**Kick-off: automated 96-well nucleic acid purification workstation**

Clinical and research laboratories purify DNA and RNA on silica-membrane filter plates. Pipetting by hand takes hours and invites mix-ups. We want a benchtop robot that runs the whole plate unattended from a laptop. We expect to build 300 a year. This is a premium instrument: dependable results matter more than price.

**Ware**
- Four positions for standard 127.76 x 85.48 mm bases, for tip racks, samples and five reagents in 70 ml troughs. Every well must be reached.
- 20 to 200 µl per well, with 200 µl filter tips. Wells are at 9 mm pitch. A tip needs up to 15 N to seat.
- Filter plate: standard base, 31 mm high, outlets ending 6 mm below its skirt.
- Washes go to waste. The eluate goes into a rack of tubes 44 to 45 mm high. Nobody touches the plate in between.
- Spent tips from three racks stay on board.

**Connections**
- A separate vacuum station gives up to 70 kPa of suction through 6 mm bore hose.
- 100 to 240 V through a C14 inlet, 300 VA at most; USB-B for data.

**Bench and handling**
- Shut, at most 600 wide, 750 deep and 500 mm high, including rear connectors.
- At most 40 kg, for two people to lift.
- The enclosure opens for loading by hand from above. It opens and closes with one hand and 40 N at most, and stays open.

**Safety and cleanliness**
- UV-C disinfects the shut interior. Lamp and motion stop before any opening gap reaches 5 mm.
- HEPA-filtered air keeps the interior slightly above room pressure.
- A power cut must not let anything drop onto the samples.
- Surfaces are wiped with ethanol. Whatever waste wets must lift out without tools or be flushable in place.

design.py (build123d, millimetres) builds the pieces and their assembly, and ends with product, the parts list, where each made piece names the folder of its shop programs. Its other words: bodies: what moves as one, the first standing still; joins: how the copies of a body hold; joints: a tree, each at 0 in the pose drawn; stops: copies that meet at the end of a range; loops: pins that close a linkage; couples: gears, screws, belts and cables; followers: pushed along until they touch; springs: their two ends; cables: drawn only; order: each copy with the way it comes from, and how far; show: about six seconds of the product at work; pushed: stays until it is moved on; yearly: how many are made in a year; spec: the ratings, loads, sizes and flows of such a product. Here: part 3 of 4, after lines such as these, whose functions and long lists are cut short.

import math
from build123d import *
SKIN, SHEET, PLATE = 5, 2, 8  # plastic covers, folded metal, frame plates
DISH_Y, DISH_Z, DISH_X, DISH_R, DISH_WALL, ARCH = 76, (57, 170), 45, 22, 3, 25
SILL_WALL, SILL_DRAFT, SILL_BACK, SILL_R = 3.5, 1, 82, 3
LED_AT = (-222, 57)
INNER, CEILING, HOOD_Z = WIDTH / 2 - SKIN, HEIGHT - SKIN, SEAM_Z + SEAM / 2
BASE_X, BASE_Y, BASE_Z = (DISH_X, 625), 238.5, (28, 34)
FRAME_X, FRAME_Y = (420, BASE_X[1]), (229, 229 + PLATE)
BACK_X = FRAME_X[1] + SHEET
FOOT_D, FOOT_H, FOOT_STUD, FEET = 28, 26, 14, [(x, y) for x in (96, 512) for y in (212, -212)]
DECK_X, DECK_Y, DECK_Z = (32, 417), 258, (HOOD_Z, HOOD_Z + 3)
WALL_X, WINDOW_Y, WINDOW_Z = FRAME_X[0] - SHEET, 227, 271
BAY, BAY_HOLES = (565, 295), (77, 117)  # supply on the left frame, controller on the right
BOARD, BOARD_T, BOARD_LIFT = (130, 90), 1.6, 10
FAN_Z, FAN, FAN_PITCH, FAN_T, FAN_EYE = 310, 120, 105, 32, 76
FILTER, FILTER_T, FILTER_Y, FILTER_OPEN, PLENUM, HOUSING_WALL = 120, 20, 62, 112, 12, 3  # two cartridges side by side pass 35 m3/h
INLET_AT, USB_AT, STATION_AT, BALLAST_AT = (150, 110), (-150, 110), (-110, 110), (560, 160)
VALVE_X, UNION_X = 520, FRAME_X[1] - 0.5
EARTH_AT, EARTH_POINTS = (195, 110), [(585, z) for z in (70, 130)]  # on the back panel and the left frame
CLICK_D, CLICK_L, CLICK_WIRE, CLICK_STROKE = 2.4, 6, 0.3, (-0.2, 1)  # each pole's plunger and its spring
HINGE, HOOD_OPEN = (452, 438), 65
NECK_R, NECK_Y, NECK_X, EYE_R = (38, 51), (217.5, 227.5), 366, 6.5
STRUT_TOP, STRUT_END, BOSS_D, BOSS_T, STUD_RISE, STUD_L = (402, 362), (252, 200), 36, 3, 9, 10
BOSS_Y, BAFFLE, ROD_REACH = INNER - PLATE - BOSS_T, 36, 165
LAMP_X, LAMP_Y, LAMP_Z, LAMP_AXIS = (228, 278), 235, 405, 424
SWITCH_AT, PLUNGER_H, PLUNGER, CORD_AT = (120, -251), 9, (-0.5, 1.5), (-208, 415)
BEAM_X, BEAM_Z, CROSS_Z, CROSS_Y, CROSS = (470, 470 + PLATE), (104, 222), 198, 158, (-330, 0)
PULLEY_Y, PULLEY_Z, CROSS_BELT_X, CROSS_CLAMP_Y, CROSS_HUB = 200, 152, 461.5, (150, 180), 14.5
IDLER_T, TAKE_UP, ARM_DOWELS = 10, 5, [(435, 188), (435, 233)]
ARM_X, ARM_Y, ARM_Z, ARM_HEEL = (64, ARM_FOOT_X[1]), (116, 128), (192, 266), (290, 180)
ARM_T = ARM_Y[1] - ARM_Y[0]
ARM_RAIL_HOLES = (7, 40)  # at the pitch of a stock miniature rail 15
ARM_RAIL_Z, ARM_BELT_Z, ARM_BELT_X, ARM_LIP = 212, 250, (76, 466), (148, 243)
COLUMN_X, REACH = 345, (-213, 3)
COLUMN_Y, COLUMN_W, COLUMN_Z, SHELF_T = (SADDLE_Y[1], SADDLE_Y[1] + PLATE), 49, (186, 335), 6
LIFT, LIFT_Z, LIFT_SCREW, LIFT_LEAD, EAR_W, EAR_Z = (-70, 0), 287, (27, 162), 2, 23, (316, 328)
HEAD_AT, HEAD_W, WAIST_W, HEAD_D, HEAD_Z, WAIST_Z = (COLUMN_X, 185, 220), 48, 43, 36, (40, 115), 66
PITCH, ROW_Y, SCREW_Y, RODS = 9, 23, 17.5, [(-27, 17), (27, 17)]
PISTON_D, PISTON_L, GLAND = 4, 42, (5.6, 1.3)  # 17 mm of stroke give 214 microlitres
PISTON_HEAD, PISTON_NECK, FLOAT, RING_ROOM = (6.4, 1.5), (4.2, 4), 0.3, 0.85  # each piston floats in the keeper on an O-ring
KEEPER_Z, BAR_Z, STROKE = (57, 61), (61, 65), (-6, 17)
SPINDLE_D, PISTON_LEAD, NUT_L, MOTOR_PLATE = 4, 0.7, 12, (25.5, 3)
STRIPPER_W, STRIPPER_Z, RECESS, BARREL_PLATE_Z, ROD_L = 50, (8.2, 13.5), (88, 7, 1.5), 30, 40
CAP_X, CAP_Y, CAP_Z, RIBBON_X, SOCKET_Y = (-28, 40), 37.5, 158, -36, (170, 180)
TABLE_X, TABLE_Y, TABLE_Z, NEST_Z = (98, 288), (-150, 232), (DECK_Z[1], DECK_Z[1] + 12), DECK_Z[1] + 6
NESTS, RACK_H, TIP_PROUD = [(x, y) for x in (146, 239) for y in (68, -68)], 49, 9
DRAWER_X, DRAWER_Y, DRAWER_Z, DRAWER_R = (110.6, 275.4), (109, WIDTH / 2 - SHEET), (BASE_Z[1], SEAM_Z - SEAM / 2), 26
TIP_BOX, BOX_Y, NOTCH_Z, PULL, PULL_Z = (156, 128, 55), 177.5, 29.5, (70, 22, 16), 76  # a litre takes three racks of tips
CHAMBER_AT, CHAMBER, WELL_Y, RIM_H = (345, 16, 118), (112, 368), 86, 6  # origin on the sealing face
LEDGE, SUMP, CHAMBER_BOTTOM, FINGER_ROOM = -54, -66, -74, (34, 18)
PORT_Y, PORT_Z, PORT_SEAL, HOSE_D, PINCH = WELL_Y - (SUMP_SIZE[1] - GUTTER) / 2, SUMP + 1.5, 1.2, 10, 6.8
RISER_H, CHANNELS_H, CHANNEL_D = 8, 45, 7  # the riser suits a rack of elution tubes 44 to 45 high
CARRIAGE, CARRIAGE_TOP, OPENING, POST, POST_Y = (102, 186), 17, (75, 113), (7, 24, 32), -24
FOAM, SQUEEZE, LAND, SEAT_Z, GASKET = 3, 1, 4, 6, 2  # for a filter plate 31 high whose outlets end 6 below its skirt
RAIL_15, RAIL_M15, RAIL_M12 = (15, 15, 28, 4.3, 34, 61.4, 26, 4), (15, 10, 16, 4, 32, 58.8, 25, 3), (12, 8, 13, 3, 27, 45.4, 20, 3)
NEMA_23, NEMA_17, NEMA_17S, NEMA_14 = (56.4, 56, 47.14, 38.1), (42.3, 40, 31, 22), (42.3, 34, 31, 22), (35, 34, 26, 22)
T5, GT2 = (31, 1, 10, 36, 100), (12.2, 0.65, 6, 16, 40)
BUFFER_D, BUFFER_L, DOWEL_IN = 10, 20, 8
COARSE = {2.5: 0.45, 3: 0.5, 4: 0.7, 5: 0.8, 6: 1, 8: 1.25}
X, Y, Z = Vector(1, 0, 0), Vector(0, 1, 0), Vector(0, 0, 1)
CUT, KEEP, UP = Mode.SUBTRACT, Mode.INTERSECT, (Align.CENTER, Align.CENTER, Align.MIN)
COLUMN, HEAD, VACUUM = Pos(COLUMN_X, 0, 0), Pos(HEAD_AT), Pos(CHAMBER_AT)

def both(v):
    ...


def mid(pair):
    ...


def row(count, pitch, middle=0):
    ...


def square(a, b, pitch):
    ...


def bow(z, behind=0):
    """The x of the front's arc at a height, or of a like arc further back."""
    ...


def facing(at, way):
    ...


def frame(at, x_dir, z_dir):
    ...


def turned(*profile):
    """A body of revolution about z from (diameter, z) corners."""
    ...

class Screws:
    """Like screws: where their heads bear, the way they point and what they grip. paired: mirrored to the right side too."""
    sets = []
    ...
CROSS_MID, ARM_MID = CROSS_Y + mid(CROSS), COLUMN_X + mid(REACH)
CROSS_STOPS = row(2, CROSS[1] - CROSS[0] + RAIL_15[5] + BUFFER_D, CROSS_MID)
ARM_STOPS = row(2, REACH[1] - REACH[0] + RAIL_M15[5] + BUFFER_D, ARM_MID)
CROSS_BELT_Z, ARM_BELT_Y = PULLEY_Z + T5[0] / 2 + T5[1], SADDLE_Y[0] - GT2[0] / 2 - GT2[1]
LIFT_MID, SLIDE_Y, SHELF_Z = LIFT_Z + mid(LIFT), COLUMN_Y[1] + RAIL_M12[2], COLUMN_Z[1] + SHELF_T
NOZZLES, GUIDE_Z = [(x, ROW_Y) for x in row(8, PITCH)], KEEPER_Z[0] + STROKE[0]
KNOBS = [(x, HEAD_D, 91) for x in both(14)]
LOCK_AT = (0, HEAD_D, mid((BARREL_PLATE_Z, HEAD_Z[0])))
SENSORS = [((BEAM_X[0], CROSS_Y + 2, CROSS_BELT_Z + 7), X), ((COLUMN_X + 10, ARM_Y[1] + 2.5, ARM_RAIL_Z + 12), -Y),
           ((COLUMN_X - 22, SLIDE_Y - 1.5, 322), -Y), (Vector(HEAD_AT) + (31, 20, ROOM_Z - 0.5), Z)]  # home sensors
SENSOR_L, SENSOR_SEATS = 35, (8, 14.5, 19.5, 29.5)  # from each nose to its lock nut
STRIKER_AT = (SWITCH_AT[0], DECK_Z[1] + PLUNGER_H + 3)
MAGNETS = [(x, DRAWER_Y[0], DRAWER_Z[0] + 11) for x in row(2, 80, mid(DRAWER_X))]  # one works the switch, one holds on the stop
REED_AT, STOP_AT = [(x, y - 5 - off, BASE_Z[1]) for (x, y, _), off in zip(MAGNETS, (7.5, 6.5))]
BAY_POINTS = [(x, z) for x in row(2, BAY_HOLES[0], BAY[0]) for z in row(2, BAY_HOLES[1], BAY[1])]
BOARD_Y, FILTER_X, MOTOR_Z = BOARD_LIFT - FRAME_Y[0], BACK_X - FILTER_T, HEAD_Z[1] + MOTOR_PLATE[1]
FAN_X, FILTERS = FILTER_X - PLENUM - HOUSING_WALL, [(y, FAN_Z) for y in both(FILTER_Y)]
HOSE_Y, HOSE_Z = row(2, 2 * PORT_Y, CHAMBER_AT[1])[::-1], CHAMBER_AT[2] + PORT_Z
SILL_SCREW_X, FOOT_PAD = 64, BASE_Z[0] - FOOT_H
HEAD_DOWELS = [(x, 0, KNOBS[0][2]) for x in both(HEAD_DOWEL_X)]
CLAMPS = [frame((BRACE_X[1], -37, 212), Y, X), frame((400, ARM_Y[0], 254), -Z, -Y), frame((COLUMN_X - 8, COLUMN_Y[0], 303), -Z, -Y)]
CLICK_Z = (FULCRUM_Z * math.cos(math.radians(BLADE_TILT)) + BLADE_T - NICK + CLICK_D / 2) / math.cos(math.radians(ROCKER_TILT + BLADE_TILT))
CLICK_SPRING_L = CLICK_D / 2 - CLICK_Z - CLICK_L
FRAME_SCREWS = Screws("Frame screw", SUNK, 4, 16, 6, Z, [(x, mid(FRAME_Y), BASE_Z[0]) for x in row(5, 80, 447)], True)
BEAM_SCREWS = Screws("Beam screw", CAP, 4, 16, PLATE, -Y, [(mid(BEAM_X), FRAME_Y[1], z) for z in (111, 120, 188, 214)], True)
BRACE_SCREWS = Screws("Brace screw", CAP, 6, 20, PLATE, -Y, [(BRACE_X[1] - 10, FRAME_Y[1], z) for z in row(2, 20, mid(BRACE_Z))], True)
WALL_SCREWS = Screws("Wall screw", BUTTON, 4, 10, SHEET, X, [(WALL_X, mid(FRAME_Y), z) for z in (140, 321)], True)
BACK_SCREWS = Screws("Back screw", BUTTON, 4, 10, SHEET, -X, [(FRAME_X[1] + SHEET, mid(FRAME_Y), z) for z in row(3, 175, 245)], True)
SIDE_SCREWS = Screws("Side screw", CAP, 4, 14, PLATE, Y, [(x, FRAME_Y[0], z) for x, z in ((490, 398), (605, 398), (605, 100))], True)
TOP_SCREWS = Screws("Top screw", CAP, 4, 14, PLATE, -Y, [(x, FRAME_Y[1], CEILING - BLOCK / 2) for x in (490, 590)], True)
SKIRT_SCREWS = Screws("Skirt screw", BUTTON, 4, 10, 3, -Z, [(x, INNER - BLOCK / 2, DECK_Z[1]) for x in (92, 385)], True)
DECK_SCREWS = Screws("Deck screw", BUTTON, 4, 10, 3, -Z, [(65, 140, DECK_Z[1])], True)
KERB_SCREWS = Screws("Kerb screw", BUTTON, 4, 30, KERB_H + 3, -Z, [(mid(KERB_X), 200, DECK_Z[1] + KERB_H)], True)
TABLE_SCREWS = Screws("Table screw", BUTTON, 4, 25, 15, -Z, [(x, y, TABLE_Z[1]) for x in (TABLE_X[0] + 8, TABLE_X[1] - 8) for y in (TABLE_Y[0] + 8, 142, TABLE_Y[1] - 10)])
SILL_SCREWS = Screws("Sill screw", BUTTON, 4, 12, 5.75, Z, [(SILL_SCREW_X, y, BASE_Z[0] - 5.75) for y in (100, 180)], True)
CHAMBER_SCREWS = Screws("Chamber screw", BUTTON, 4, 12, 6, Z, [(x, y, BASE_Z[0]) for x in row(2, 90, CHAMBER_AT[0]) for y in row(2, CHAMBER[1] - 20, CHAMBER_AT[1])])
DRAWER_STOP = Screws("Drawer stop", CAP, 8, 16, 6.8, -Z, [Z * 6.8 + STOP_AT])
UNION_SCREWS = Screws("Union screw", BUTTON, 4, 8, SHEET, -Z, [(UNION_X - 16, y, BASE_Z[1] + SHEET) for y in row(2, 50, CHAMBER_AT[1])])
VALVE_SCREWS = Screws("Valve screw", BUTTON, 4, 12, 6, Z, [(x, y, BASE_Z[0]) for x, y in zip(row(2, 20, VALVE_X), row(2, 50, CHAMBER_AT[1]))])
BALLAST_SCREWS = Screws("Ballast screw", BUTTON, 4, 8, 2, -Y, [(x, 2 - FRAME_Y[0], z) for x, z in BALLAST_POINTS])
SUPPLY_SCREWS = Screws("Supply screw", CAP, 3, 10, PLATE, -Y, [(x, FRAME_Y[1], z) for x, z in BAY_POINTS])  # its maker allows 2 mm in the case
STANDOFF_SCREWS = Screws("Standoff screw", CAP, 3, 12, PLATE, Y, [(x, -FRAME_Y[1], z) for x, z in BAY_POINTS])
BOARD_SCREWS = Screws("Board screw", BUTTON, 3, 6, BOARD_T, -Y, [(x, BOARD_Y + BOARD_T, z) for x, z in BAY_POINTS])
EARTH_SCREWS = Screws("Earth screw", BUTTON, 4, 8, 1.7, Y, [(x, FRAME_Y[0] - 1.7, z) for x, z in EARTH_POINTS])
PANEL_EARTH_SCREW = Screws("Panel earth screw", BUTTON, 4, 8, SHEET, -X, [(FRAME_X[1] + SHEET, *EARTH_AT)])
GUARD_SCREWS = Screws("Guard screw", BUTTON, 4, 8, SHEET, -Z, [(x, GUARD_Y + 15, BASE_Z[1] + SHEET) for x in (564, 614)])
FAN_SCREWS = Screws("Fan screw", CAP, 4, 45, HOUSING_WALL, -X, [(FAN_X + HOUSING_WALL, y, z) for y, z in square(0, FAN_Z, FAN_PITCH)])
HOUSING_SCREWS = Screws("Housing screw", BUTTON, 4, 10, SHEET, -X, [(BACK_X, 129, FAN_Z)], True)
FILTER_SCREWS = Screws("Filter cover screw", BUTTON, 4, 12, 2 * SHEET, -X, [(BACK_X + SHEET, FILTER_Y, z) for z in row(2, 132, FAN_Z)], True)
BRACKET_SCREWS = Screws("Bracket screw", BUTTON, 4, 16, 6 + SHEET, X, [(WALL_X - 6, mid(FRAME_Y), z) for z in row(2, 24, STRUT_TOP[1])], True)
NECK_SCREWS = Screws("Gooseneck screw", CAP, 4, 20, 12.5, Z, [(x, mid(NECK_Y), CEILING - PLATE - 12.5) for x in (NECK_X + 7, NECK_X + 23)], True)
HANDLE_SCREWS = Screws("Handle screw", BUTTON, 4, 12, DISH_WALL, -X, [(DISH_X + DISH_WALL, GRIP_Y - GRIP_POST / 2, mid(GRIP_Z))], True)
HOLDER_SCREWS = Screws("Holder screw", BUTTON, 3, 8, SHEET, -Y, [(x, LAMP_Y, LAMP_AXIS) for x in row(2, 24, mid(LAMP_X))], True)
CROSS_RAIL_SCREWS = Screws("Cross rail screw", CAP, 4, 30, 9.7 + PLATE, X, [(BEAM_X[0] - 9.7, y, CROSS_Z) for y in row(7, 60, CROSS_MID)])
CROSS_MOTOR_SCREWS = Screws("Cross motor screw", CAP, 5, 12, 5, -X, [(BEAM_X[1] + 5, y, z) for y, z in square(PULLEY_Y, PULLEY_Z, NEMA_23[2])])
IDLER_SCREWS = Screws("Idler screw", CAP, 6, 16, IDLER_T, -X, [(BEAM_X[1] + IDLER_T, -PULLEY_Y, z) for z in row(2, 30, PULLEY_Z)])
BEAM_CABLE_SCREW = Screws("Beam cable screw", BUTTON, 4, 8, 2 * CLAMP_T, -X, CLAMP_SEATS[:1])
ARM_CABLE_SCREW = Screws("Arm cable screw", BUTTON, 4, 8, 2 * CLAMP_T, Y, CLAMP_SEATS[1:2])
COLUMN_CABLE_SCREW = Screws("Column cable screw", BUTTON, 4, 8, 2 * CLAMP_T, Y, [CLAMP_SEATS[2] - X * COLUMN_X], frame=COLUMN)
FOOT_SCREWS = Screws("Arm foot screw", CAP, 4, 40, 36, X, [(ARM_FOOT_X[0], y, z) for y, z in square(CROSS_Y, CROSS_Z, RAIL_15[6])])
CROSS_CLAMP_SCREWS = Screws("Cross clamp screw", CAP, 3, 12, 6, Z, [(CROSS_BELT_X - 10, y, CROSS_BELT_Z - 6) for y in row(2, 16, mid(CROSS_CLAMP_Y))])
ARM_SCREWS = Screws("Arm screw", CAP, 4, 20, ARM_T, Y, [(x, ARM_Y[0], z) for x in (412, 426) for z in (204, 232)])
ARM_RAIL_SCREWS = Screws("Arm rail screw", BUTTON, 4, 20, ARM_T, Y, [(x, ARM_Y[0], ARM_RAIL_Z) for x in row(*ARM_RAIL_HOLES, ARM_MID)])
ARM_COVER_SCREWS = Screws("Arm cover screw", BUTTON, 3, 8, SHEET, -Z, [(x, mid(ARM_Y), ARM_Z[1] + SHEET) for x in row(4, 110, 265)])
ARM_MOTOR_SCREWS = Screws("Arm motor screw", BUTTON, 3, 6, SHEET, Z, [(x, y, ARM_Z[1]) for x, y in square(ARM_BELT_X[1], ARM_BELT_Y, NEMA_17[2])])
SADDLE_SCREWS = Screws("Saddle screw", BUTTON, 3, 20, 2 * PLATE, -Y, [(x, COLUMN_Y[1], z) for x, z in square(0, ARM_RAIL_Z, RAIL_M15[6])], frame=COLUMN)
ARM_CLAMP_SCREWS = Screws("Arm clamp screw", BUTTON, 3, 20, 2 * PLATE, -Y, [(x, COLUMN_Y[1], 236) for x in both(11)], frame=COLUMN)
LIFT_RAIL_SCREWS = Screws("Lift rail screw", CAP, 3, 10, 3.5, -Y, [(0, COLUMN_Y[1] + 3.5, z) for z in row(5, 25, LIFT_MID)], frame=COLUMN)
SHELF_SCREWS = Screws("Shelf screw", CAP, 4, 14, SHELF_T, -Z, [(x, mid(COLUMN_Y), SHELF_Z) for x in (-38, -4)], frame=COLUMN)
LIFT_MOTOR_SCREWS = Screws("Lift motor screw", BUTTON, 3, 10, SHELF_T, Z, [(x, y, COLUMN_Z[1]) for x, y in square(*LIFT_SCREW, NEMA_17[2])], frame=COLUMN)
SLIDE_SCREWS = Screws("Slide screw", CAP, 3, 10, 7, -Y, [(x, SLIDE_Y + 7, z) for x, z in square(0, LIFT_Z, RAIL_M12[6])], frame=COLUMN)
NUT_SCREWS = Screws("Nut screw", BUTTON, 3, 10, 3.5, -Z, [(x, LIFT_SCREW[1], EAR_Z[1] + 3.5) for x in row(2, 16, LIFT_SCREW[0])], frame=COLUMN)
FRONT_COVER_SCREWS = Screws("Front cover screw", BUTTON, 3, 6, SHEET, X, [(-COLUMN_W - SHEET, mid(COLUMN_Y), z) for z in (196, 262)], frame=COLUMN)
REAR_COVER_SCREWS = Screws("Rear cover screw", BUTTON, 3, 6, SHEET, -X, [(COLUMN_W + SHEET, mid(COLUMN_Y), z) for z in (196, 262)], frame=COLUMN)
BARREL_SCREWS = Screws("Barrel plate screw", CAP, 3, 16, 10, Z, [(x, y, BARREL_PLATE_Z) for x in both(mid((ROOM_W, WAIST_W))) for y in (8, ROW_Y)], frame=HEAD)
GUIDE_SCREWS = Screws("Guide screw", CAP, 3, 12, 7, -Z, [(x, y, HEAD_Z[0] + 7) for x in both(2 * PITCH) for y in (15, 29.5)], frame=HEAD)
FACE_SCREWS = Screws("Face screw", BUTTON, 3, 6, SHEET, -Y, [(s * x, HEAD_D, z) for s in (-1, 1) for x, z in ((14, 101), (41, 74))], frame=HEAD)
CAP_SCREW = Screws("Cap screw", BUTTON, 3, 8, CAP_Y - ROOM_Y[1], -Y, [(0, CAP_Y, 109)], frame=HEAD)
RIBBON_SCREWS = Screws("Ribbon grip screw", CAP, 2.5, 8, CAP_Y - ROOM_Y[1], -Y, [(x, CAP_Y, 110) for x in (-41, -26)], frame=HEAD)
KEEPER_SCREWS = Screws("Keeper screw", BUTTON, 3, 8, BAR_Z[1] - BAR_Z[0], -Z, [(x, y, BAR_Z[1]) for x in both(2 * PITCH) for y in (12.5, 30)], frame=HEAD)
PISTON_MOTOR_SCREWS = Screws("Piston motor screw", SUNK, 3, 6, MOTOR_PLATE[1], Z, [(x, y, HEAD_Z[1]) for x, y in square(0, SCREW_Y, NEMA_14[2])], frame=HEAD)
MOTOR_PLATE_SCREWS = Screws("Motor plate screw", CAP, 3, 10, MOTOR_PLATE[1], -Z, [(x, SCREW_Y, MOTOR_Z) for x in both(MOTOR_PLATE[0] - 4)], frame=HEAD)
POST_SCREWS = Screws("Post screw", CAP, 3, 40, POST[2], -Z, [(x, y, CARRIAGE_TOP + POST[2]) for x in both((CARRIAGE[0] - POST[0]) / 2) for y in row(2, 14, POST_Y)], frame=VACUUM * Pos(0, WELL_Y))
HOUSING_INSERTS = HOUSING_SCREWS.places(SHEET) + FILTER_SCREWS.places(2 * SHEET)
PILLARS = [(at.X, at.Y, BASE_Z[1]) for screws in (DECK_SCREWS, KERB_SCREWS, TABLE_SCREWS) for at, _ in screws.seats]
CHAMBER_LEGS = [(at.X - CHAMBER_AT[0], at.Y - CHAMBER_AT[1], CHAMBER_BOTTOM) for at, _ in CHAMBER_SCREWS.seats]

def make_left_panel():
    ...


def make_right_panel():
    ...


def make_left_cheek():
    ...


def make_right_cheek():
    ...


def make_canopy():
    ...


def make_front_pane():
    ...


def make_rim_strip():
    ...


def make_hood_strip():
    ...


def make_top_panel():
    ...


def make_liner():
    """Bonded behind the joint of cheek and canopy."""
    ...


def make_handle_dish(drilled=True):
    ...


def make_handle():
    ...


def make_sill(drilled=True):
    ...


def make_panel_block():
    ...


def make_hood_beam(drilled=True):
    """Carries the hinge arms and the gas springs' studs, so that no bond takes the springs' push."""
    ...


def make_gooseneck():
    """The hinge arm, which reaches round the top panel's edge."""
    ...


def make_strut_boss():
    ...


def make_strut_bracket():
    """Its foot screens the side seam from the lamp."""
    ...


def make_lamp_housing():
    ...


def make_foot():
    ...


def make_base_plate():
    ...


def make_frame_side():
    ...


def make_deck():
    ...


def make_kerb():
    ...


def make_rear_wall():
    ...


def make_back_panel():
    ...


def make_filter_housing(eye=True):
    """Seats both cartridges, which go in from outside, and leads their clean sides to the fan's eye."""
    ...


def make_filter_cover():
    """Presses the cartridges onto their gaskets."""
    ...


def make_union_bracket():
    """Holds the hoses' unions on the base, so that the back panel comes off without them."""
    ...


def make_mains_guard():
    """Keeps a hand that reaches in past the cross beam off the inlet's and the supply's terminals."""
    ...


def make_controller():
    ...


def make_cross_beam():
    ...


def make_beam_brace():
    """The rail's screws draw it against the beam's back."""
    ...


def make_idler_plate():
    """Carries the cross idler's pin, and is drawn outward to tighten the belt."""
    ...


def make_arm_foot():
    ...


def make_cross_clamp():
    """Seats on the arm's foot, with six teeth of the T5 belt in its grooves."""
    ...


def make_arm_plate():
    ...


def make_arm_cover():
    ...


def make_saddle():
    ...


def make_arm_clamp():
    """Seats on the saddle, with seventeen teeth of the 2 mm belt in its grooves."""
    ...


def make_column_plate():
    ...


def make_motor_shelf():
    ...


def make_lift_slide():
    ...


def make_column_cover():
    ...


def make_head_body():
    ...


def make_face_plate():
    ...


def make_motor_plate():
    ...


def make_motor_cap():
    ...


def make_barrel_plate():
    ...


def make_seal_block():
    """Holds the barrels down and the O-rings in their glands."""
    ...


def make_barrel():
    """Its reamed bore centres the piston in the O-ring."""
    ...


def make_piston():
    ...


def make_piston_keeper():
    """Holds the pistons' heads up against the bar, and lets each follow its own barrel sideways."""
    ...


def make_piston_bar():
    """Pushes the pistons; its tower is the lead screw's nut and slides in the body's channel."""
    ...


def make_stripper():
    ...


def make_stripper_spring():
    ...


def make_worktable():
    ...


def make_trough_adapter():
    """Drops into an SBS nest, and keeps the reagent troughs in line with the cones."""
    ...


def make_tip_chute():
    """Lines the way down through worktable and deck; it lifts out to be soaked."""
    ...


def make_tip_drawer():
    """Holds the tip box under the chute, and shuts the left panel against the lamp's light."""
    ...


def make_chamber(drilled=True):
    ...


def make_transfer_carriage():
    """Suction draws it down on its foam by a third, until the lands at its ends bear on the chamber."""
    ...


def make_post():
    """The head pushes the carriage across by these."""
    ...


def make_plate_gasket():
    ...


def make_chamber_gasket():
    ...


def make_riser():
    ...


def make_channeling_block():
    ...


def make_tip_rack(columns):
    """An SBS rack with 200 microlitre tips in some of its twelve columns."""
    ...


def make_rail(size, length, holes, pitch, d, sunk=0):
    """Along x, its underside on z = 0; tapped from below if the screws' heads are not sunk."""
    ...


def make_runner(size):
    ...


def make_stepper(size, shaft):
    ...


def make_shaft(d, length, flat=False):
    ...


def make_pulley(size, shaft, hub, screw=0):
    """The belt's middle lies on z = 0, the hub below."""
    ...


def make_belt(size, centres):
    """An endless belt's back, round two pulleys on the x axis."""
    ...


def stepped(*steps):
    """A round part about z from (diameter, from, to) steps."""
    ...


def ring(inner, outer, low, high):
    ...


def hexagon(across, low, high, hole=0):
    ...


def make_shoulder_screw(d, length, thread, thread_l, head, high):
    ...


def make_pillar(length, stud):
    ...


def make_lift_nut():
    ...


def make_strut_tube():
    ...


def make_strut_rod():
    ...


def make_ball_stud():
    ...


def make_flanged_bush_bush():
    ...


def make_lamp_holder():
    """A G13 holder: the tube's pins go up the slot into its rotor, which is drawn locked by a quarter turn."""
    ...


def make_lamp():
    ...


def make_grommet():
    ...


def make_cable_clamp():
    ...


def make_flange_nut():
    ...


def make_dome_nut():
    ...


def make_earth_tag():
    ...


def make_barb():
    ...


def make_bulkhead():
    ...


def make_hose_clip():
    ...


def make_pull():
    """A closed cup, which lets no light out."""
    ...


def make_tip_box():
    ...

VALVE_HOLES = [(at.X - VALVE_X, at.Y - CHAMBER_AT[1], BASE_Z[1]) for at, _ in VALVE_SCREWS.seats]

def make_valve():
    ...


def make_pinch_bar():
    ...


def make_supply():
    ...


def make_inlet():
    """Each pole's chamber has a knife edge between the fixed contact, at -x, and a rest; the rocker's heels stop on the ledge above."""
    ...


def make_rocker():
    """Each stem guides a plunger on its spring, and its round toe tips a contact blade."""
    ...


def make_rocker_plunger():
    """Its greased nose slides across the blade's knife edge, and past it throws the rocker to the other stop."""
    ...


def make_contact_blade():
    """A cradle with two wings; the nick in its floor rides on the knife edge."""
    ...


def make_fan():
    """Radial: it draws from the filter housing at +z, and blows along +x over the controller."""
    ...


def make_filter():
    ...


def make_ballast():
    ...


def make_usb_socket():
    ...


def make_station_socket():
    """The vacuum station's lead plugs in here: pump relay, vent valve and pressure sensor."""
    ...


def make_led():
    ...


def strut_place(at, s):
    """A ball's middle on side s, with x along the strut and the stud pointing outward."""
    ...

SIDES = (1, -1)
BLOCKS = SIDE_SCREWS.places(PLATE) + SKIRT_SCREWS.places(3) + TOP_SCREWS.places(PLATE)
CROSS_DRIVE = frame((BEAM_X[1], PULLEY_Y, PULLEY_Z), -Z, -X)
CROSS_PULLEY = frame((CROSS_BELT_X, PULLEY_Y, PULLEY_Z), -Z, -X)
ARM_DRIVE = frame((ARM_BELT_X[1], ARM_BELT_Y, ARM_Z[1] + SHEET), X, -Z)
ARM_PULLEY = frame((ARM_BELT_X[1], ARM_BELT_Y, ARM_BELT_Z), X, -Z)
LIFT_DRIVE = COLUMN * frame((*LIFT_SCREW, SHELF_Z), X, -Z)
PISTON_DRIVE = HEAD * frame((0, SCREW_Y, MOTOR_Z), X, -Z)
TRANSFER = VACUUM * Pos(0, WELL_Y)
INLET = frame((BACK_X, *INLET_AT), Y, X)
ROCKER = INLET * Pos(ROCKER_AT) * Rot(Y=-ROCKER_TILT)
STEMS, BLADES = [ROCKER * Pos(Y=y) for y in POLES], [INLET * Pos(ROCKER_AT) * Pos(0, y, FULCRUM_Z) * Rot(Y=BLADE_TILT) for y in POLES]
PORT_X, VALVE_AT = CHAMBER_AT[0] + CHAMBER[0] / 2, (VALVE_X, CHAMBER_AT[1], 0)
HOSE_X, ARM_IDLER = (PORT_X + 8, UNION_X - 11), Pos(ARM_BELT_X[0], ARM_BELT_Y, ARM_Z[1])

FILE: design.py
EARTHS = [*[frame((x, FRAME_Y[0], z), X, -Y) for x, z in EARTH_POINTS], frame((FRAME_X[1], *EARTH_AT), Z, -X)]

if __name__ == "__main__":
    panel_block, insert, sensor, buffer = make_panel_block(), ring(4, 5, -8, 0), stepped((5, 0, SENSOR_L)), stepped((4, -6, 0), (BUFFER_D, 0, BUFFER_L))
    frame_side, gooseneck, bracket, liner, rim = make_frame_side(), make_gooseneck(), make_strut_bracket(), make_liner(), make_rim_strip()
    barrel, piston, spring, riser, post, foot = make_barrel(), make_piston(), make_stripper_spring(), make_riser(), make_post(), make_foot()
    knob, o_ring = stepped((4, -45, 0), (10, 0, 7), (12, 7, 12)), Torus(2.4, 0.5)
    assembly = Compound(children=[
        Pos() * make_base_plate(),  # Base plate-1
        *[Pos(x, y, FOOT_PAD) * foot for x, y in FEET],  # Foot
        *[Pos(x, y, FOOT_PAD) * turned((0, -FOOT_PAD), (21, -FOOT_PAD), (25, 0), (0, 0)) for x, y in FEET],  # Foot pad
        *[Pos(x, y, BASE_Z[1]) * hexagon(13, 0, 6.8, 8) for x, y in FEET],  # Foot nut
        *[Pos(Y=y) * frame_side for y in (0, -sum(FRAME_Y))],  # Frame side
        *[Pos(at) * make_pillar(DECK_Z[0] - BASE_Z[1], 6) for at in PILLARS],  # Deck pillar
        Pos() * make_deck(),  # Deck-1
        Pos() * make_kerb(),  # Kerb-1
        Pos() * make_rear_wall(),  # Rear wall-1
        Pos() * make_back_panel(),  # Back panel-1
        Pos() * make_left_panel(),  # Left panel-1
        Pos() * make_right_panel(),  # Right panel-1
        Pos() * make_top_panel(),  # Top panel-1
        Pos() * make_sill(),  # Sill-1
        *[at * panel_block for at in BLOCKS],  # Panel block
        *[at * insert for at in BLOCKS + HOUSING_INSERTS],  # Insert
        facing((bow(LED_AT[1], SILL_WALL) + 1.7, *LED_AT), -X) * make_led(),  # Status LED-1
        Pos() * make_canopy(),  # Canopy-1
        Pos() * make_front_pane(),  # Front pane-1
        Pos() * make_left_cheek(),  # Left cheek-1
        Pos() * make_right_cheek(),  # Right cheek-1
        Pos() * make_hood_strip(),  # Hood strip-1
        Pos() * make_hood_beam(),  # Hood beam-1
        *[Pos(Y=y) * liner for y in (INNER, SKIN - INNER)],  # Liner
        *[Pos(Y=s * mid((DISH_Y + ARCH, INNER - SKIN))) * rim for s in SIDES],  # Rim strip
        Pos() * make_handle_dish(),  # Handle dish-1
        Pos() * make_handle(),  # Handle-1
        *[Pos(Y=y) * gooseneck for y in (0, -sum(NECK_Y))],  # Gooseneck
        *[facing((HINGE[0], s * NECK_Y[1], HINGE[1]), Y * s) * make_flanged_bush_bush() for s in SIDES],  # Hinge bush
        *[facing((HINGE[0], s * FRAME_Y[0], HINGE[1]), -Y * s) * make_shoulder_screw(6, 12, 5, 9.5, 10, 4.5) for s in SIDES],  # Hinge pin
        *[facing((STRUT_END[0], s * BOSS_Y, STRUT_END[1]), Y * s) * make_strut_boss() for s in SIDES],  # Strut boss
        *[at * bracket for at in (Pos(), Pos(Z=2 * STRUT_TOP[1]) * Rot(X=180))],  # Strut bracket
        *[strut_place(STRUT_TOP, s) * make_strut_tube() for s in SIDES],  # Gas spring tube
        *[strut_place(STRUT_END, s) * make_strut_rod() for s in SIDES],  # Gas spring rod
        *[strut_place(at, s) * make_ball_stud() for at in (STRUT_TOP, STRUT_END) for s in SIDES],  # Gas spring stud
        *[facing((x, *CORD_AT), X) * make_grommet() for x in (WALL_X, LAMP_X[1] - SHEET)],  # Grommet
        Pos() * make_lamp_housing(),  # Lamp housing-1
        *[frame((mid(LAMP_X), s * (LAMP_Y - SHEET), LAMP_AXIS), X * s, -Y * s) * make_lamp_holder() for s in SIDES],  # Lamp holder
        frame((mid(LAMP_X), 0, LAMP_AXIS), X, Y) * make_lamp(),  # UV lamp-1
        facing((STRIKER_AT[0], -INNER, STRIKER_AT[1]), Y) * stepped((6, 0, 20)),  # Hood striker-1
        Pos(*SWITCH_AT, DECK_Z[1]) * (stepped((8, -24, 6)) - stepped((4.1, -0.5, 6))),  # Hood switch-1
        Pos(*SWITCH_AT, DECK_Z[1]) * stepped((4, 0, PLUNGER_H)),  # Hood plunger-1
        Pos(REED_AT) * stepped((8, -10, 20)),  # Drawer switch-1
        *[at * hexagon(13, 0, 4, 8) for at in (facing((*SWITCH_AT, DECK_Z[0]), -Z), Pos(REED_AT))],  # Switch nut
        Pos() * make_cross_beam(),  # Cross beam-1
        Pos() * make_beam_brace(),  # Beam brace-1
        frame((BEAM_X[0], CROSS_MID, CROSS_Z), Y, -X) * make_rail(RAIL_15, 390, 7, 60, 4.5, 5.3),  # Cross rail-1
        frame((BEAM_X[0], CROSS_Y, CROSS_Z), Y, -X) * make_runner(RAIL_15),  # Cross runner-1
        *[facing((BEAM_X[0], y, CROSS_Z), -X) * buffer for y in CROSS_STOPS],  # Buffer
        CROSS_DRIVE * make_stepper(NEMA_23, 8),  # Cross motor-1
        CROSS_DRIVE * make_shaft(8, 21, True),  # Cross shaft-1
        CROSS_PULLEY * make_pulley(T5, 8, CROSS_HUB, 4),  # Cross pulley-1
        CROSS_PULLEY * facing((9.5, 0, 3 - CROSS_HUB), X) * stepped((4, -6, 0)),  # Cross set screw-1
        frame((CROSS_BELT_X, -PULLEY_Y, PULLEY_Z), Z, X) * make_pulley(T5, 8.04, 8.4),  # Cross idler-1
        facing((BEAM_X[0], -PULLEY_Y, PULLEY_Z), -X) * ring(8.1, 14, 0, 1),  # Idler shim-1
        facing((BEAM_X[1], -PULLEY_Y, PULLEY_Z), -X) * make_shoulder_screw(8, 25, 6, 11, 13, 5.5),  # Cross idler pin-1
        Pos() * make_idler_plate(),  # Idler plate-1
        frame((CROSS_BELT_X, 0, PULLEY_Z), Y, X) * make_belt(T5, 2 * PULLEY_Y),  # Cross belt-1
        Pos() * make_arm_foot(),  # Arm foot-1
        Pos() * make_cross_clamp(),  # Cross clamp-1
        Pos() * make_arm_plate(),  # Arm plate-1
        *[facing((x, ARM_Y[0], z), Y) * stepped((5, 0, ARM_T + DOWEL_IN)) for x, z in ARM_DOWELS],  # Arm dowel
        Pos() * make_arm_cover(),  # Arm cover-1
        frame((ARM_MID, ARM_Y[1], ARM_RAIL_Z), X, Y) * make_rail(RAIL_M15, 274, *ARM_RAIL_HOLES, 4),  # Arm rail-1
        frame((COLUMN_X, ARM_Y[1], ARM_RAIL_Z), X, Y) * make_runner(RAIL_M15),  # Arm runner-1
        *[facing((x, ARM_Y[1], ARM_RAIL_Z), Y) * buffer for x in ARM_STOPS],  # Buffer
        ARM_DRIVE * make_stepper(NEMA_17, 5),  # Arm motor-1
        ARM_DRIVE * make_shaft(5, 24, True),  # Arm shaft-1
        ARM_PULLEY * make_pulley(GT2, 5, 11.5, 3),  # Arm pulley-1
        ARM_PULLEY * facing((7, 0, -8.5), X) * stepped((3, -5, 0)),  # Arm set screw-1
        frame((ARM_BELT_X[0], ARM_BELT_Y, ARM_BELT_Z), X, -Z) * make_pulley(GT2, 5.04, 15),  # Arm idler-1
        ARM_IDLER * facing((0, 0, -0.8), -Z) * make_shoulder_screw(5, 20, 4, 8, 9, 4),  # Arm idler pin-1
        ARM_IDLER * Pos(Z=-0.8) * ring(4.3, 9, 0, 0.8),  # Idler washer-1
        ARM_IDLER * Pos(Z=SHEET) * ring(4.3, 12, 0, 1),  # Wide washer-1
        ARM_IDLER * Pos(Z=SHEET + 1) * Rot(Z=90) * make_dome_nut(),  # Idler nut-1
        Pos(mid(ARM_BELT_X), ARM_BELT_Y, ARM_BELT_Z) * make_belt(GT2, ARM_BELT_X[1] - ARM_BELT_X[0]),  # Arm belt-1
        COLUMN * make_saddle(),  # Saddle-1
        COLUMN * make_arm_clamp(),  # Arm clamp-1
        COLUMN * make_column_plate(),  # Column plate-1
        COLUMN * make_motor_shelf(),  # Motor shelf-1
        COLUMN * make_column_cover(),  # Column cover-1
        COLUMN * frame((0, COLUMN_Y[1], LIFT_MID), Z, Y) * make_rail(RAIL_M12, 120, 5, 25, 3.5, 4.5),  # Lift rail-1
        COLUMN * frame((0, COLUMN_Y[1], LIFT_Z), Z, Y) * make_runner(RAIL_M12),  # Lift runner-1
        COLUMN * Pos(RIBBON_X, mid(SOCKET_Y), SHELF_Z) * Box(18, 10, 14, align=UP),  # Ribbon socket-1
        LIFT_DRIVE * make_stepper(NEMA_17S, 8),  # Lift motor-1
        LIFT_DRIVE * make_shaft(8, 100),  # Lift lead screw-1
        COLUMN * Pos(*LIFT_SCREW, EAR_Z[1]) * make_lift_nut(),  # Lift nut-1
        COLUMN * make_lift_slide(),  # Lift slide-1
        *[HEAD * facing(Y * 6 + at, -Y) * stepped((4, 0, 16)) for at in HEAD_DOWELS],  # Head dowel
        *[at * make_cable_clamp() for at in CLAMPS],  # Cable clamp
        *[facing(at, way) * sensor for at, way in SENSORS],  # Home sensor
        *[facing(way * seat + at, way) * hexagon(8, 0, 2.5, 5) for (at, way), seat in zip(SENSORS, SENSOR_SEATS)],  # Sensor nut
        HEAD * make_head_body(),  # Head body-1
        HEAD * make_face_plate(),  # Face plate-1
        HEAD * make_motor_cap(),  # Motor cap-1
        *[HEAD * facing(at, Y) * knob for at in KNOBS],  # Thumb screw
        HEAD * facing(LOCK_AT, Y) * stepped((3, -5, 0), (9, 0, 4)),  # Head knob-1
        HEAD * make_motor_plate(),  # Motor plate-1
        PISTON_DRIVE * make_stepper(NEMA_14, SPINDLE_D),  # Piston motor-1
        PISTON_DRIVE * make_shaft(SPINDLE_D, 48),  # Piston lead screw-1
        HEAD * make_piston_bar(),  # Piston bar-1
        HEAD * make_piston_keeper(),  # Piston keeper-1
        *[HEAD * Pos(*p, BAR_Z[0]) * piston for p in NOZZLES],  # Piston
        HEAD * make_barrel_plate(),  # Barrel plate-1
        HEAD * make_seal_block(),  # Seal block-1
        *[HEAD * Pos(p) * barrel for p in NOZZLES],  # Barrel
        *[HEAD * Pos(*p, z) * o_ring for z in (HEAD_Z[0] - GLAND[1] / 2, BAR_Z[0] - PISTON_HEAD[1] - RING_ROOM / 2) for p in NOZZLES],  # O-ring
        HEAD * make_stripper(),  # Stripper-1
        *[HEAD * Pos(*p, STRIPPER_Z[1]) * make_shoulder_screw(4, ROD_L, 3, 5, 7, 3) for p in RODS],  # Stripper rod
        *[HEAD * Pos(*p, HEAD_Z[0]) * spring for p in RODS],  # Stripper spring
        Pos() * make_worktable(),  # Worktable-1
        Pos() * make_tip_chute(),  # Tip chute-1
        Pos() * make_tip_drawer(),  # Tip drawer-1
        frame((mid(DRAWER_X), DRAWER_Y[1], PULL_Z), -X, Y) * make_pull(),  # Drawer pull-1
        Pos(mid(DRAWER_X), BOX_Y, DRAWER_Z[0] + SHEET) * make_tip_box(),  # Tip box-1
        *[facing(at, -Y) * stepped((8, 0, 5)) for at in MAGNETS],  # Magnet
        Pos(STOP_AT) * hexagon(13, 0, 6.8, 8),  # Stop nut-1
        Pos(*NESTS[0], NEST_Z) * make_trough_adapter(),  # Trough adapter-1
        Pos(*NESTS[1], NEST_Z) * make_tip_rack(range(3, 12)),  # Front tip rack-1
        Pos(*NESTS[2], NEST_Z) * make_tip_rack(range(11)),  # Left tip rack-1
        Pos(*NESTS[3], NEST_Z) * make_tip_rack(range(12)),  # Rear tip rack-1
        VACUUM * make_chamber(),  # Chamber-1
        *[VACUUM * facing(at, -Z) * make_pillar(10, 8) for at in CHAMBER_LEGS],  # Chamber leg
        *[VACUUM * Pos(0, s * WELL_Y, LEDGE) * riser for s in SIDES],  # Riser
        TRANSFER * Pos(Z=LEDGE + RISER_H) * make_channeling_block(),  # Channeling block-1
        TRANSFER * make_transfer_carriage(),  # Transfer carriage-1
        TRANSFER * make_chamber_gasket(),  # Chamber gasket-1
        TRANSFER * Pos(Z=SEAT_Z) * make_plate_gasket(),  # Plate gasket-1
        *[TRANSFER * Pos(x, POST_Y, CARRIAGE_TOP) * post for x in both((CARRIAGE[0] - POST[0]) / 2)],  # Post
        *[facing((PORT_X, y, HOSE_Z), X) * ring(10, 14, 0, 1.5) for y in HOSE_Y],  # Barb seal
        *[facing((PORT_X + PORT_SEAL, y, HOSE_Z), X) * make_barb() for y in HOSE_Y],  # Hose barb
        *[facing((HOSE_X[0], y, HOSE_Z), X) * ring(6, HOSE_D, 0, HOSE_X[1] - HOSE_X[0]) for y in HOSE_Y],  # Hose
        *[frame((x, y, HOSE_Z), Z, X) * make_hose_clip() for x in (HOSE_X[0] + 11, HOSE_X[1] - 11) for y in HOSE_Y],  # Hose clip
        Pos() * make_union_bracket(),  # Union bracket-1
        *[facing((UNION_X, y, HOSE_Z), X) * make_bulkhead() for y in HOSE_Y],  # Bulkhead barb
        *[facing((UNION_X - SHEET, y, HOSE_Z), -X) * hexagon(16, 0, 5, 10) for y in HOSE_Y],  # Bulkhead nut
        Pos(VALVE_AT) * make_valve(),  # Pinch valve-1
        Pos(VALVE_AT) * make_pinch_bar(),  # Pinch bar-1
        frame((BAY[0], FRAME_Y[0], BAY[1]), -Z, -Y) * make_supply(),  # Power supply-1
        frame((BAY[0], BOARD_Y, BAY[1]), Z, Y) * make_controller(),  # Controller-1
        *[facing((x, -FRAME_Y[0], z), Y) * hexagon(5.5, 0, BOARD_LIFT, 3) for x, z in BAY_POINTS],  # Board standoff
        frame((BALLAST_AT[0], -FRAME_Y[0], BALLAST_AT[1]), X, Y) * make_ballast(),  # Ballast-1
        *[at * make_earth_tag() for at in EARTHS],  # Earth tag
        *[at * Pos(Z=0.8) * ring(4.1, 7.6, 0, 0.9) for at in EARTHS[:2]],  # Earth washer
        EARTHS[2] * Pos(Z=0.8) * make_flange_nut(),  # Earth nut-1
        Pos() * make_mains_guard(),  # Mains guard-1
        INLET * make_inlet(),  # Mains inlet-1
        ROCKER * make_rocker(),  # Rocker-1
        *[at * ring(CLICK_D - 2 * CLICK_WIRE, CLICK_D, -CLICK_SPRING_L, 0) for at in STEMS],  # Rocker spring
        *[at * Pos(Z=CLICK_Z) * make_rocker_plunger() for at in STEMS],  # Rocker plunger
        *[at * make_contact_blade() for at in BLADES],  # Contact blade
        frame((BACK_X, *USB_AT), Y, X) * make_usb_socket(),  # USB socket-1
        facing((FRAME_X[1], *USB_AT), -X) * hexagon(27, 0, 4, 22),  # USB nut-1
        facing((FRAME_X[1], *STATION_AT), X) * make_station_socket(),  # Station socket-1
        facing((BACK_X, *STATION_AT), X) * hexagon(19, 0, 3, 16),  # Station nut-1
        Pos() * make_filter_housing(),  # Filter housing-1
        Pos() * make_filter_cover(),  # Filter cover-1
        *[frame((FILTER_X, *at), Y, X) * make_filter() for at in FILTERS],  # HEPA cartridge
        frame((FAN_X - FAN_T, 0, FAN_Z), -Y, X) * make_fan(),  # Fan-1
        *[at * Rot(X=180) * (hexagon(7, 0, 3.2, 4) + ring(4, 6.6, 3.2, 5)) for at in FAN_SCREWS.places(HOUSING_WALL + FAN_T)],  # Fan nut
        *FRAME_SCREWS.copies(),  # Frame screw
        *BEAM_SCREWS.copies(),  # Beam screw
        *BRACE_SCREWS.copies(),  # Brace screw
        *WALL_SCREWS.copies(),  # Wall screw
        *BACK_SCREWS.copies(),  # Back screw
        *SIDE_SCREWS.copies(),  # Side screw
        *TOP_SCREWS.copies(),  # Top screw
        *SKIRT_SCREWS.copies(),  # Skirt screw
        *DECK_SCREWS.copies(),  # Deck screw
        *KERB_SCREWS.copies(),  # Kerb screw
        *TABLE_SCREWS.copies(),  # Table screw
        *SILL_SCREWS.copies(),  # Sill screw
        *CHAMBER_SCREWS.copies(),  # Chamber screw
        *DRAWER_STOP.copies(),  # Drawer stop
        *UNION_SCREWS.copies(),  # Union screw
        *VALVE_SCREWS.copies(),  # Valve screw
        *BALLAST_SCREWS.copies(),  # Ballast screw
        *SUPPLY_SCREWS.copies(),  # Supply screw
        *STANDOFF_SCREWS.copies(),  # Standoff screw
        *BOARD_SCREWS.copies(),  # Board screw
        *EARTH_SCREWS.copies(),  # Earth screw
        *PANEL_EARTH_SCREW.copies(),  # Panel earth screw
        *GUARD_SCREWS.copies(),  # Guard screw
        *FAN_SCREWS.copies(),  # Fan screw
        *HOUSING_SCREWS.copies(),  # Housing screw
        *FILTER_SCREWS.copies(),  # Filter cover screw
        *BRACKET_SCREWS.copies(),  # Bracket screw
        *NECK_SCREWS.copies(),  # Gooseneck screw
        *HANDLE_SCREWS.copies(),  # Handle screw
        *HOLDER_SCREWS.copies(),  # Holder screw
        *CROSS_RAIL_SCREWS.copies(),  # Cross rail screw
        *CROSS_MOTOR_SCREWS.copies(),  # Cross motor screw
        *IDLER_SCREWS.copies(),  # Idler screw
        *BEAM_CABLE_SCREW.copies(),  # Beam cable screw

        *ARM_CABLE_SCREW.copies(),  # Arm cable screw
        *COLUMN_CABLE_SCREW.copies(),  # Column cable screw
        *FOOT_SCREWS.copies(),  # Arm foot screw
        *CROSS_CLAMP_SCREWS.copies(),  # Cross clamp screw
        *ARM_SCREWS.copies(),  # Arm screw
        *ARM_RAIL_SCREWS.copies(),  # Arm rail screw
        *ARM_COVER_SCREWS.copies(),  # Arm cover screw
        *ARM_MOTOR_SCREWS.copies(),  # Arm motor screw
        *SADDLE_SCREWS.copies(),  # Saddle screw
        *ARM_CLAMP_SCREWS.copies(),  # Arm clamp screw
        *LIFT_RAIL_SCREWS.copies(),  # Lift rail screw
        *SHELF_SCREWS.copies(),  # Shelf screw
        *LIFT_MOTOR_SCREWS.copies(),  # Lift motor screw
        *SLIDE_SCREWS.copies(),  # Slide screw
        *NUT_SCREWS.copies(),  # Nut screw
        *FRONT_COVER_SCREWS.copies(),  # Front cover screw
        *REAR_COVER_SCREWS.copies(),  # Rear cover screw
        *BARREL_SCREWS.copies(),  # Barrel plate screw
        *GUIDE_SCREWS.copies(),  # Guide screw
        *FACE_SCREWS.copies(),  # Face screw
        *CAP_SCREW.copies(),  # Cap screw
        *RIBBON_SCREWS.copies(),  # Ribbon grip screw
        *KEEPER_SCREWS.copies(),  # Keeper screw
        *PISTON_MOTOR_SCREWS.copies(),  # Piston motor screw
        *MOTOR_PLATE_SCREWS.copies(),  # Motor plate screw
        *POST_SCREWS.copies(),  # Post screw
    ])


def copies(name, count):
    return [f"{name}-{k + 1}" for k in range(count)]


def one(*names):
    return [f"{name}-1" for name in names]


def named(*sets):
    return [name for screws in sets for name in screws.names]


def put(names, way=None, travel=0):
    names = [names] if isinstance(names, str) else names
    return {"put": names, "from": list(way), "travel": travel} if way else {"put": names}


def group(name, *steps):
    return {"group": name, "steps": list(steps)}


def thread(d, start, end, male=True, pitch=None):
    return {"male": male, "d": d, "pitch": pitch or COARSE[d], "from": list(start), "to": list(end)}


def along(d, start, end, male=True, pitch=None):
    return thread(d, (0, 0, start), (0, 0, end), male, pitch)


def tapped(d, places, way, depth, pitch=None):
    return [thread(d, p, Vector(p) + way * depth, False, pitch) for p in places]


def made(material, finish, *names, **more):
    return {name: {"folder": name.lower().replace(" ", "_"), "material": material, "finish": finish, **more} for name in names}


def bought(name, material, finish, grams, *threads, **more):
    return {"bought": name, "material": material, "finish": finish, "grams": grams, **({"threads": list(threads)} if threads else {}), **more}


def runner_threads(size):
    return tapped(size[7], [(*p, size[2]) for p in square(0, 0, size[6])], -Z, size[7] + 1.5)


def motor_threads(size):
    return tapped(3, [(*p, 0) for p in square(0, 0, size[2])], -Z, 4.5)


def joint(name, kind, on, moves, at, axis, limits=None, **more):
    return {"name": name, "type": kind, "on": on, "moves": moves, "at": list(at), "axis": list(axis), **({"range": list(limits)} if limits else {}), **more}


SILVER, BLACK, BLUE, TINTED = "#b9b6b2 paint", "#1b1c20 anodised", "#1545b5 anodised", "#008ad2 clear"
ALLOY, FOLDING, STAINLESS = "aluminium 6061-T6", "aluminium 5052-H32", "stainless steel 303"
STRUT, UV_UNIT = "gas spring 6/15, stroke 100, length 295, 120 N, damped by a groove, ball sockets", "UV-C tube T8 15 W with two G13 end holders"
CROSS_GUIDE, ARM_GUIDE = "profile rail and carriage 15, standard, 390 long, 11.4 kN", "profile rail and carriage miniature 15, long, 274 long, tapped from below, 6.37 kN"
LIFT_GUIDE = "profile rail and carriage miniature 12, long, 120 long, 3.72 kN"
MAINS = f"snap-in mains inlet C14 with two-pole rocker switch of 3 N and fuse 4 A, 250 V; springs of wire {CLICK_WIRE}, 10 active coils, free length 8, 0.87 N/mm"
CROSS_MOTOR, ARM_MOTOR = "hybrid stepper motor size 23, 1.2 N m, 1.5 A", "hybrid stepper motor size 17, 0.42 N m, 1.2 A"
LIFT_MOTOR, PISTON_MOTOR = "stepper motor size 17 with spindle Tr8 x 2, 0.28 N m, 1 A", "stepper motor size 14 with spindle M4 x 0.7, 0.18 N m, 0.8 A"
VALVE = "solenoid pinch valve, two channels for 6 x 10 tube, one shut at rest, 24 V 8 W"
HOOD_SWITCH = "plunger limit switch M8 x 1, travel 2 mm, two contacts that open 1 mm before the plunger is right out, 24 V 1 A"
RACKS = {"Front tip rack": NESTS[1], "Left tip rack": NESTS[2], "Rear tip rack": NESTS[3]}
STRUT_WAY = Vector(STRUT_END[0] - STRUT_TOP[0], 0, STRUT_END[1] - STRUT_TOP[1]).normalized()

PIECES = {
    **made("ABS", SILVER, "Left panel", "Right panel", "Top panel", "Sill", "Left cheek", "Right cheek", "Hood strip", "Liner", "Rim strip", "Handle dish"),
    **made("ABS", "light grey plastic", "Panel block", "Filter housing"),
    **made("polycarbonate (PC)", TINTED, "Canopy", "Front pane"),
    **made(ALLOY, SILVER, "Handle"),
    **made("PA12", "black plastic", "Motor cap"),
    **made(FOLDING, SILVER, "Tip drawer"),
    **made(ALLOY, "aluminium", "Base plate", "Frame side", "Cross beam", "Idler plate", "Gooseneck", "Strut bracket", "Strut boss", "Foot", "Deck", "Seal block",
           "Beam brace", "Motor plate", "Piston keeper"),
    **made(ALLOY, BLACK, "Kerb", "Arm foot", "Cross clamp", "Arm plate", "Saddle", "Arm clamp", "Column plate", "Motor shelf", "Lift slide", "Head body",
           "Barrel plate", "Worktable", "Transfer carriage", "Post", "Trough adapter"),
    **made(ALLOY, BLUE, "Face plate", "Stripper"),
    **made(FOLDING, "#cfd1d2 paint", "Rear wall", "Back panel", "Column cover", "Filter cover"),
    **made(FOLDING, "#1b1c20 paint", "Lamp housing"),
    **made(FOLDING, "aluminium", "Hood beam", "Mains guard", "Union bracket"),
    **made("steel DC01", "#1b1c20 paint", "Arm cover"),
    **made(STAINLESS, "stainless steel", "Barrel", "Piston"),
    **made("stainless steel 304", "stainless steel", "Stripper spring"),
    **made("acetal (POM)", "black plastic", "Piston bar"),
    **made("PP", "black plastic", "Chamber", "Tip chute"),
    **made("PP", "dark grey plastic", "Riser", "Channeling block"),
    **made("rubber EPDM", "#b8bcc4 rubber", "Plate gasket"),
    **made("foam", "black rubber", "Chamber gasket"),  # closed-cell EPDM
    **made("FR4", "green plastic", "Controller"),
    **{s.name: {"bought": f"{s.kind} M{s.d}x{s.length}", "finish": "stainless steel"} for s in Screws.sets},
    **{name: bought("rack of 200 microlitre filter tips, SBS footprint", "PP medical", "#e4eef0 plastic", 85, prop=True) for name in RACKS},
    "Foot pad": {"bought": "FOOT 25x2"}, "Insert": {"bought": "INSERT M4x8"}, "Magnet": {"bought": "MAGNET 8x5"},
    "Status LED": {"bought": "LED 5", "finish": "blue plastic"}, "O-ring": {"bought": "ORING 3.8x1", "material": "rubber FKM"},
    "Earth nut": bought("serrated flange nut M4, class 8, zinc plated", "steel, class 8", "zinc steel", 1.5, along(4, 0, 4.6, False)),
    "Wide washer": bought("wide washer 4.3 x 12 x 1, stainless", "stainless steel 304", "stainless steel", 0.8),
    "Idler nut": {"bought": "DIN1587 M4", "finish": "stainless steel"}, "Foot nut": {"bought": "ISO4032 M8"}, "Stop nut": {"bought": "ISO4032 M8"}, "Fan nut": {"bought": "ISO10511 M4"},
    "Idler washer": {"bought": "ISO7089 M4"}, "Hood striker": {"bought": "ISO2338 6x20"}, "Arm dowel": {"bought": "ISO2338 5x20"}, "Head dowel": {"bought": "ISO2338 4x16"},
    "Sensor nut": {"bought": "ISO4035 M5x0.5"}, "Switch nut": {"bought": "ISO4035 M8x1"},
    "Cross set screw": {"bought": "ISO4026 M4x6"}, "Arm set screw": {"bought": "ISO4026 M3x5"},
    "Deck pillar": bought("male-female hexagon standoff M4 x 60 + 6", "brass", "nickel", 19, along(4, 0, -6), along(4, 60, 48, False)),
    "Chamber leg": bought("male-female hexagon standoff M4 x 10 + 8", "brass", "nickel", 4, along(4, 0, -8), along(4, 10, 3, False)),
    "Hinge bush": bought("flanged plain bush 6 x 8 x 10, flange 12, plastic", "filled pa6 with solid lubricant", "dark grey plastic", 0.41),
    "Idler shim": bought("shim ring 8 x 14 x 1, steel, DIN 988", "spring steel", "ground steel", 0.8),
    "Tip box": bought("disposable tip waste box 156 x 128 x 55", "PP", "white plastic", 38),
    "Drawer pull": bought("snap-in flush pull 76 x 28 for 2 mm sheet", "ABS", "light grey plastic", 8),
    "Hose clip": bought("ear clamp for a hose of 10, 6 wide, stainless", "stainless steel 304", "stainless steel", 1.2),
    "Board standoff": bought("brass spacer M3 x 10, tapped through", "brass", "brass", 1.6, along(3, 0, BOARD_LIFT, False)),
    "Hinge pin": bought("shoulder screw 6 x 12, M5, ISO 7379, 12.9", "alloy steel 12.9", "black steel", 6.4, along(5, -2.4, -9.5)),
    "Cross idler pin": bought("shoulder screw 8 x 25, M6, ISO 7379, 12.9", "alloy steel 12.9", "black steel", 17, along(6, -2.6, -11)),
    "Arm idler pin": bought("shoulder screw 5 x 20, M4, 12.9", "alloy steel", "stainless steel", 6, along(4, 0, -8)),
    "Stripper rod": bought("shoulder screw 4 x 40, M3, stainless", "stainless steel 303", "stainless steel", 5, along(3, 0, -5)),
    "Thumb screw": bought("high knurled thumb screw M4 x 45", "steel", "black steel", 12, along(4, -30, -45)),
    "Head knob": bought("flat knurled thumb screw M3 x 5", "steel", "black steel", 2, along(3, 0, -5)),
    "Buffer": bought("rubber stop 10 x 20, M4 stud", "rubber NR", "black rubber", 3, along(4, 0, -6)),
    # The gas springs are made to this length
    "Gas spring tube": bought(STRUT, "mild steel S235", "black paint", 75), "Gas spring rod": bought(STRUT, "steel C35", "black steel", 40),
    "Gas spring stud": bought(STRUT, "zinc steel", "zinc steel", 6, along(6, -STUD_RISE, -STUD_RISE - STUD_L)),
    "UV lamp": bought(UV_UNIT, "quartz glass", "white plastic", 70),
    "Lamp holder": bought(UV_UNIT, "PBT", "white plastic", 15, *tapped(3, [(x, 0, 0) for x in both(12)], Z, 8)),
    "Grommet": bought("strain relief grommet for a cord of 4, hole 8 in 2 mm sheet", "rubber EPDM", "black rubber", 0.3),
    "Cable clamp": bought("cable clamp for a bundle of 13, screw M4", "pa6", "black plastic", 1),
    "Ribbon socket": bought("ribbon cable connector, 16 way, with adhesive base", "pa6", "black plastic", 3),
    "Ballast": bought("electronic ballast 24 V DC for a 15 W tube", "aluminium", "aluminium", 90),
    "Hood switch": bought(HOOD_SWITCH, "brass", "nickel", 12, along(8, -24, 6, pitch=1)), "Hood plunger": bought(HOOD_SWITCH, STAINLESS, "stainless steel", 1),
    "Drawer switch": bought("reed safety switch M8 x 1, two contacts, 24 V 1 A", "stainless steel", "black plastic", 10, along(8, -10, 20, pitch=1)),
    "Home sensor": bought("optical proximity sensor M5 x 0.5, range 10 mm, NPN, 24 V", "stainless steel", "stainless steel", 5, along(5, 0, SENSOR_L, pitch=0.5)),
    "Cross rail": bought(CROSS_GUIDE, "bearing steel", "blackened steel", 565), "Cross runner": bought(CROSS_GUIDE, "bearing steel", "ground steel", 180, *runner_threads(RAIL_15)),
    "Arm rail": bought(ARM_GUIDE, "bearing steel", "ground steel", 290, *tapped(4, [(x, 0, 0) for x in row(*ARM_RAIL_HOLES)], Z, RAIL_M15[1])),
    "Arm runner": bought(ARM_GUIDE, "bearing steel", "ground steel", 92, *runner_threads(RAIL_M15)),
    "Lift rail": bought(LIFT_GUIDE, "bearing steel", "ground steel", 78), "Lift runner": bought(LIFT_GUIDE, "bearing steel", "ground steel", 54, *runner_threads(RAIL_M12)),
    "Cross motor": bought(CROSS_MOTOR, "laminated steel", "black paint", 690), "Cross shaft": bought(CROSS_MOTOR, STAINLESS, "ground steel", 11),
    "Arm motor": bought(ARM_MOTOR, "laminated steel", "black paint", 276, *motor_threads(NEMA_17)), "Arm shaft": bought(ARM_MOTOR, STAINLESS, "ground steel", 4),
    "Lift motor": bought(LIFT_MOTOR, "laminated steel", "black paint", 214, *motor_threads(NEMA_17S)),
    "Lift lead screw": bought(LIFT_MOTOR, "stainless steel 304", "ground steel", 35, along(8, 3, 100, pitch=LIFT_LEAD)),
    "Lift nut": bought("flanged lead screw nut Tr8 x 2", "brass", "brass", 14, along(8, -10, 5, False, LIFT_LEAD)),
    "Piston motor": bought(PISTON_MOTOR, "laminated steel", "black paint", 170, *motor_threads(NEMA_14)),
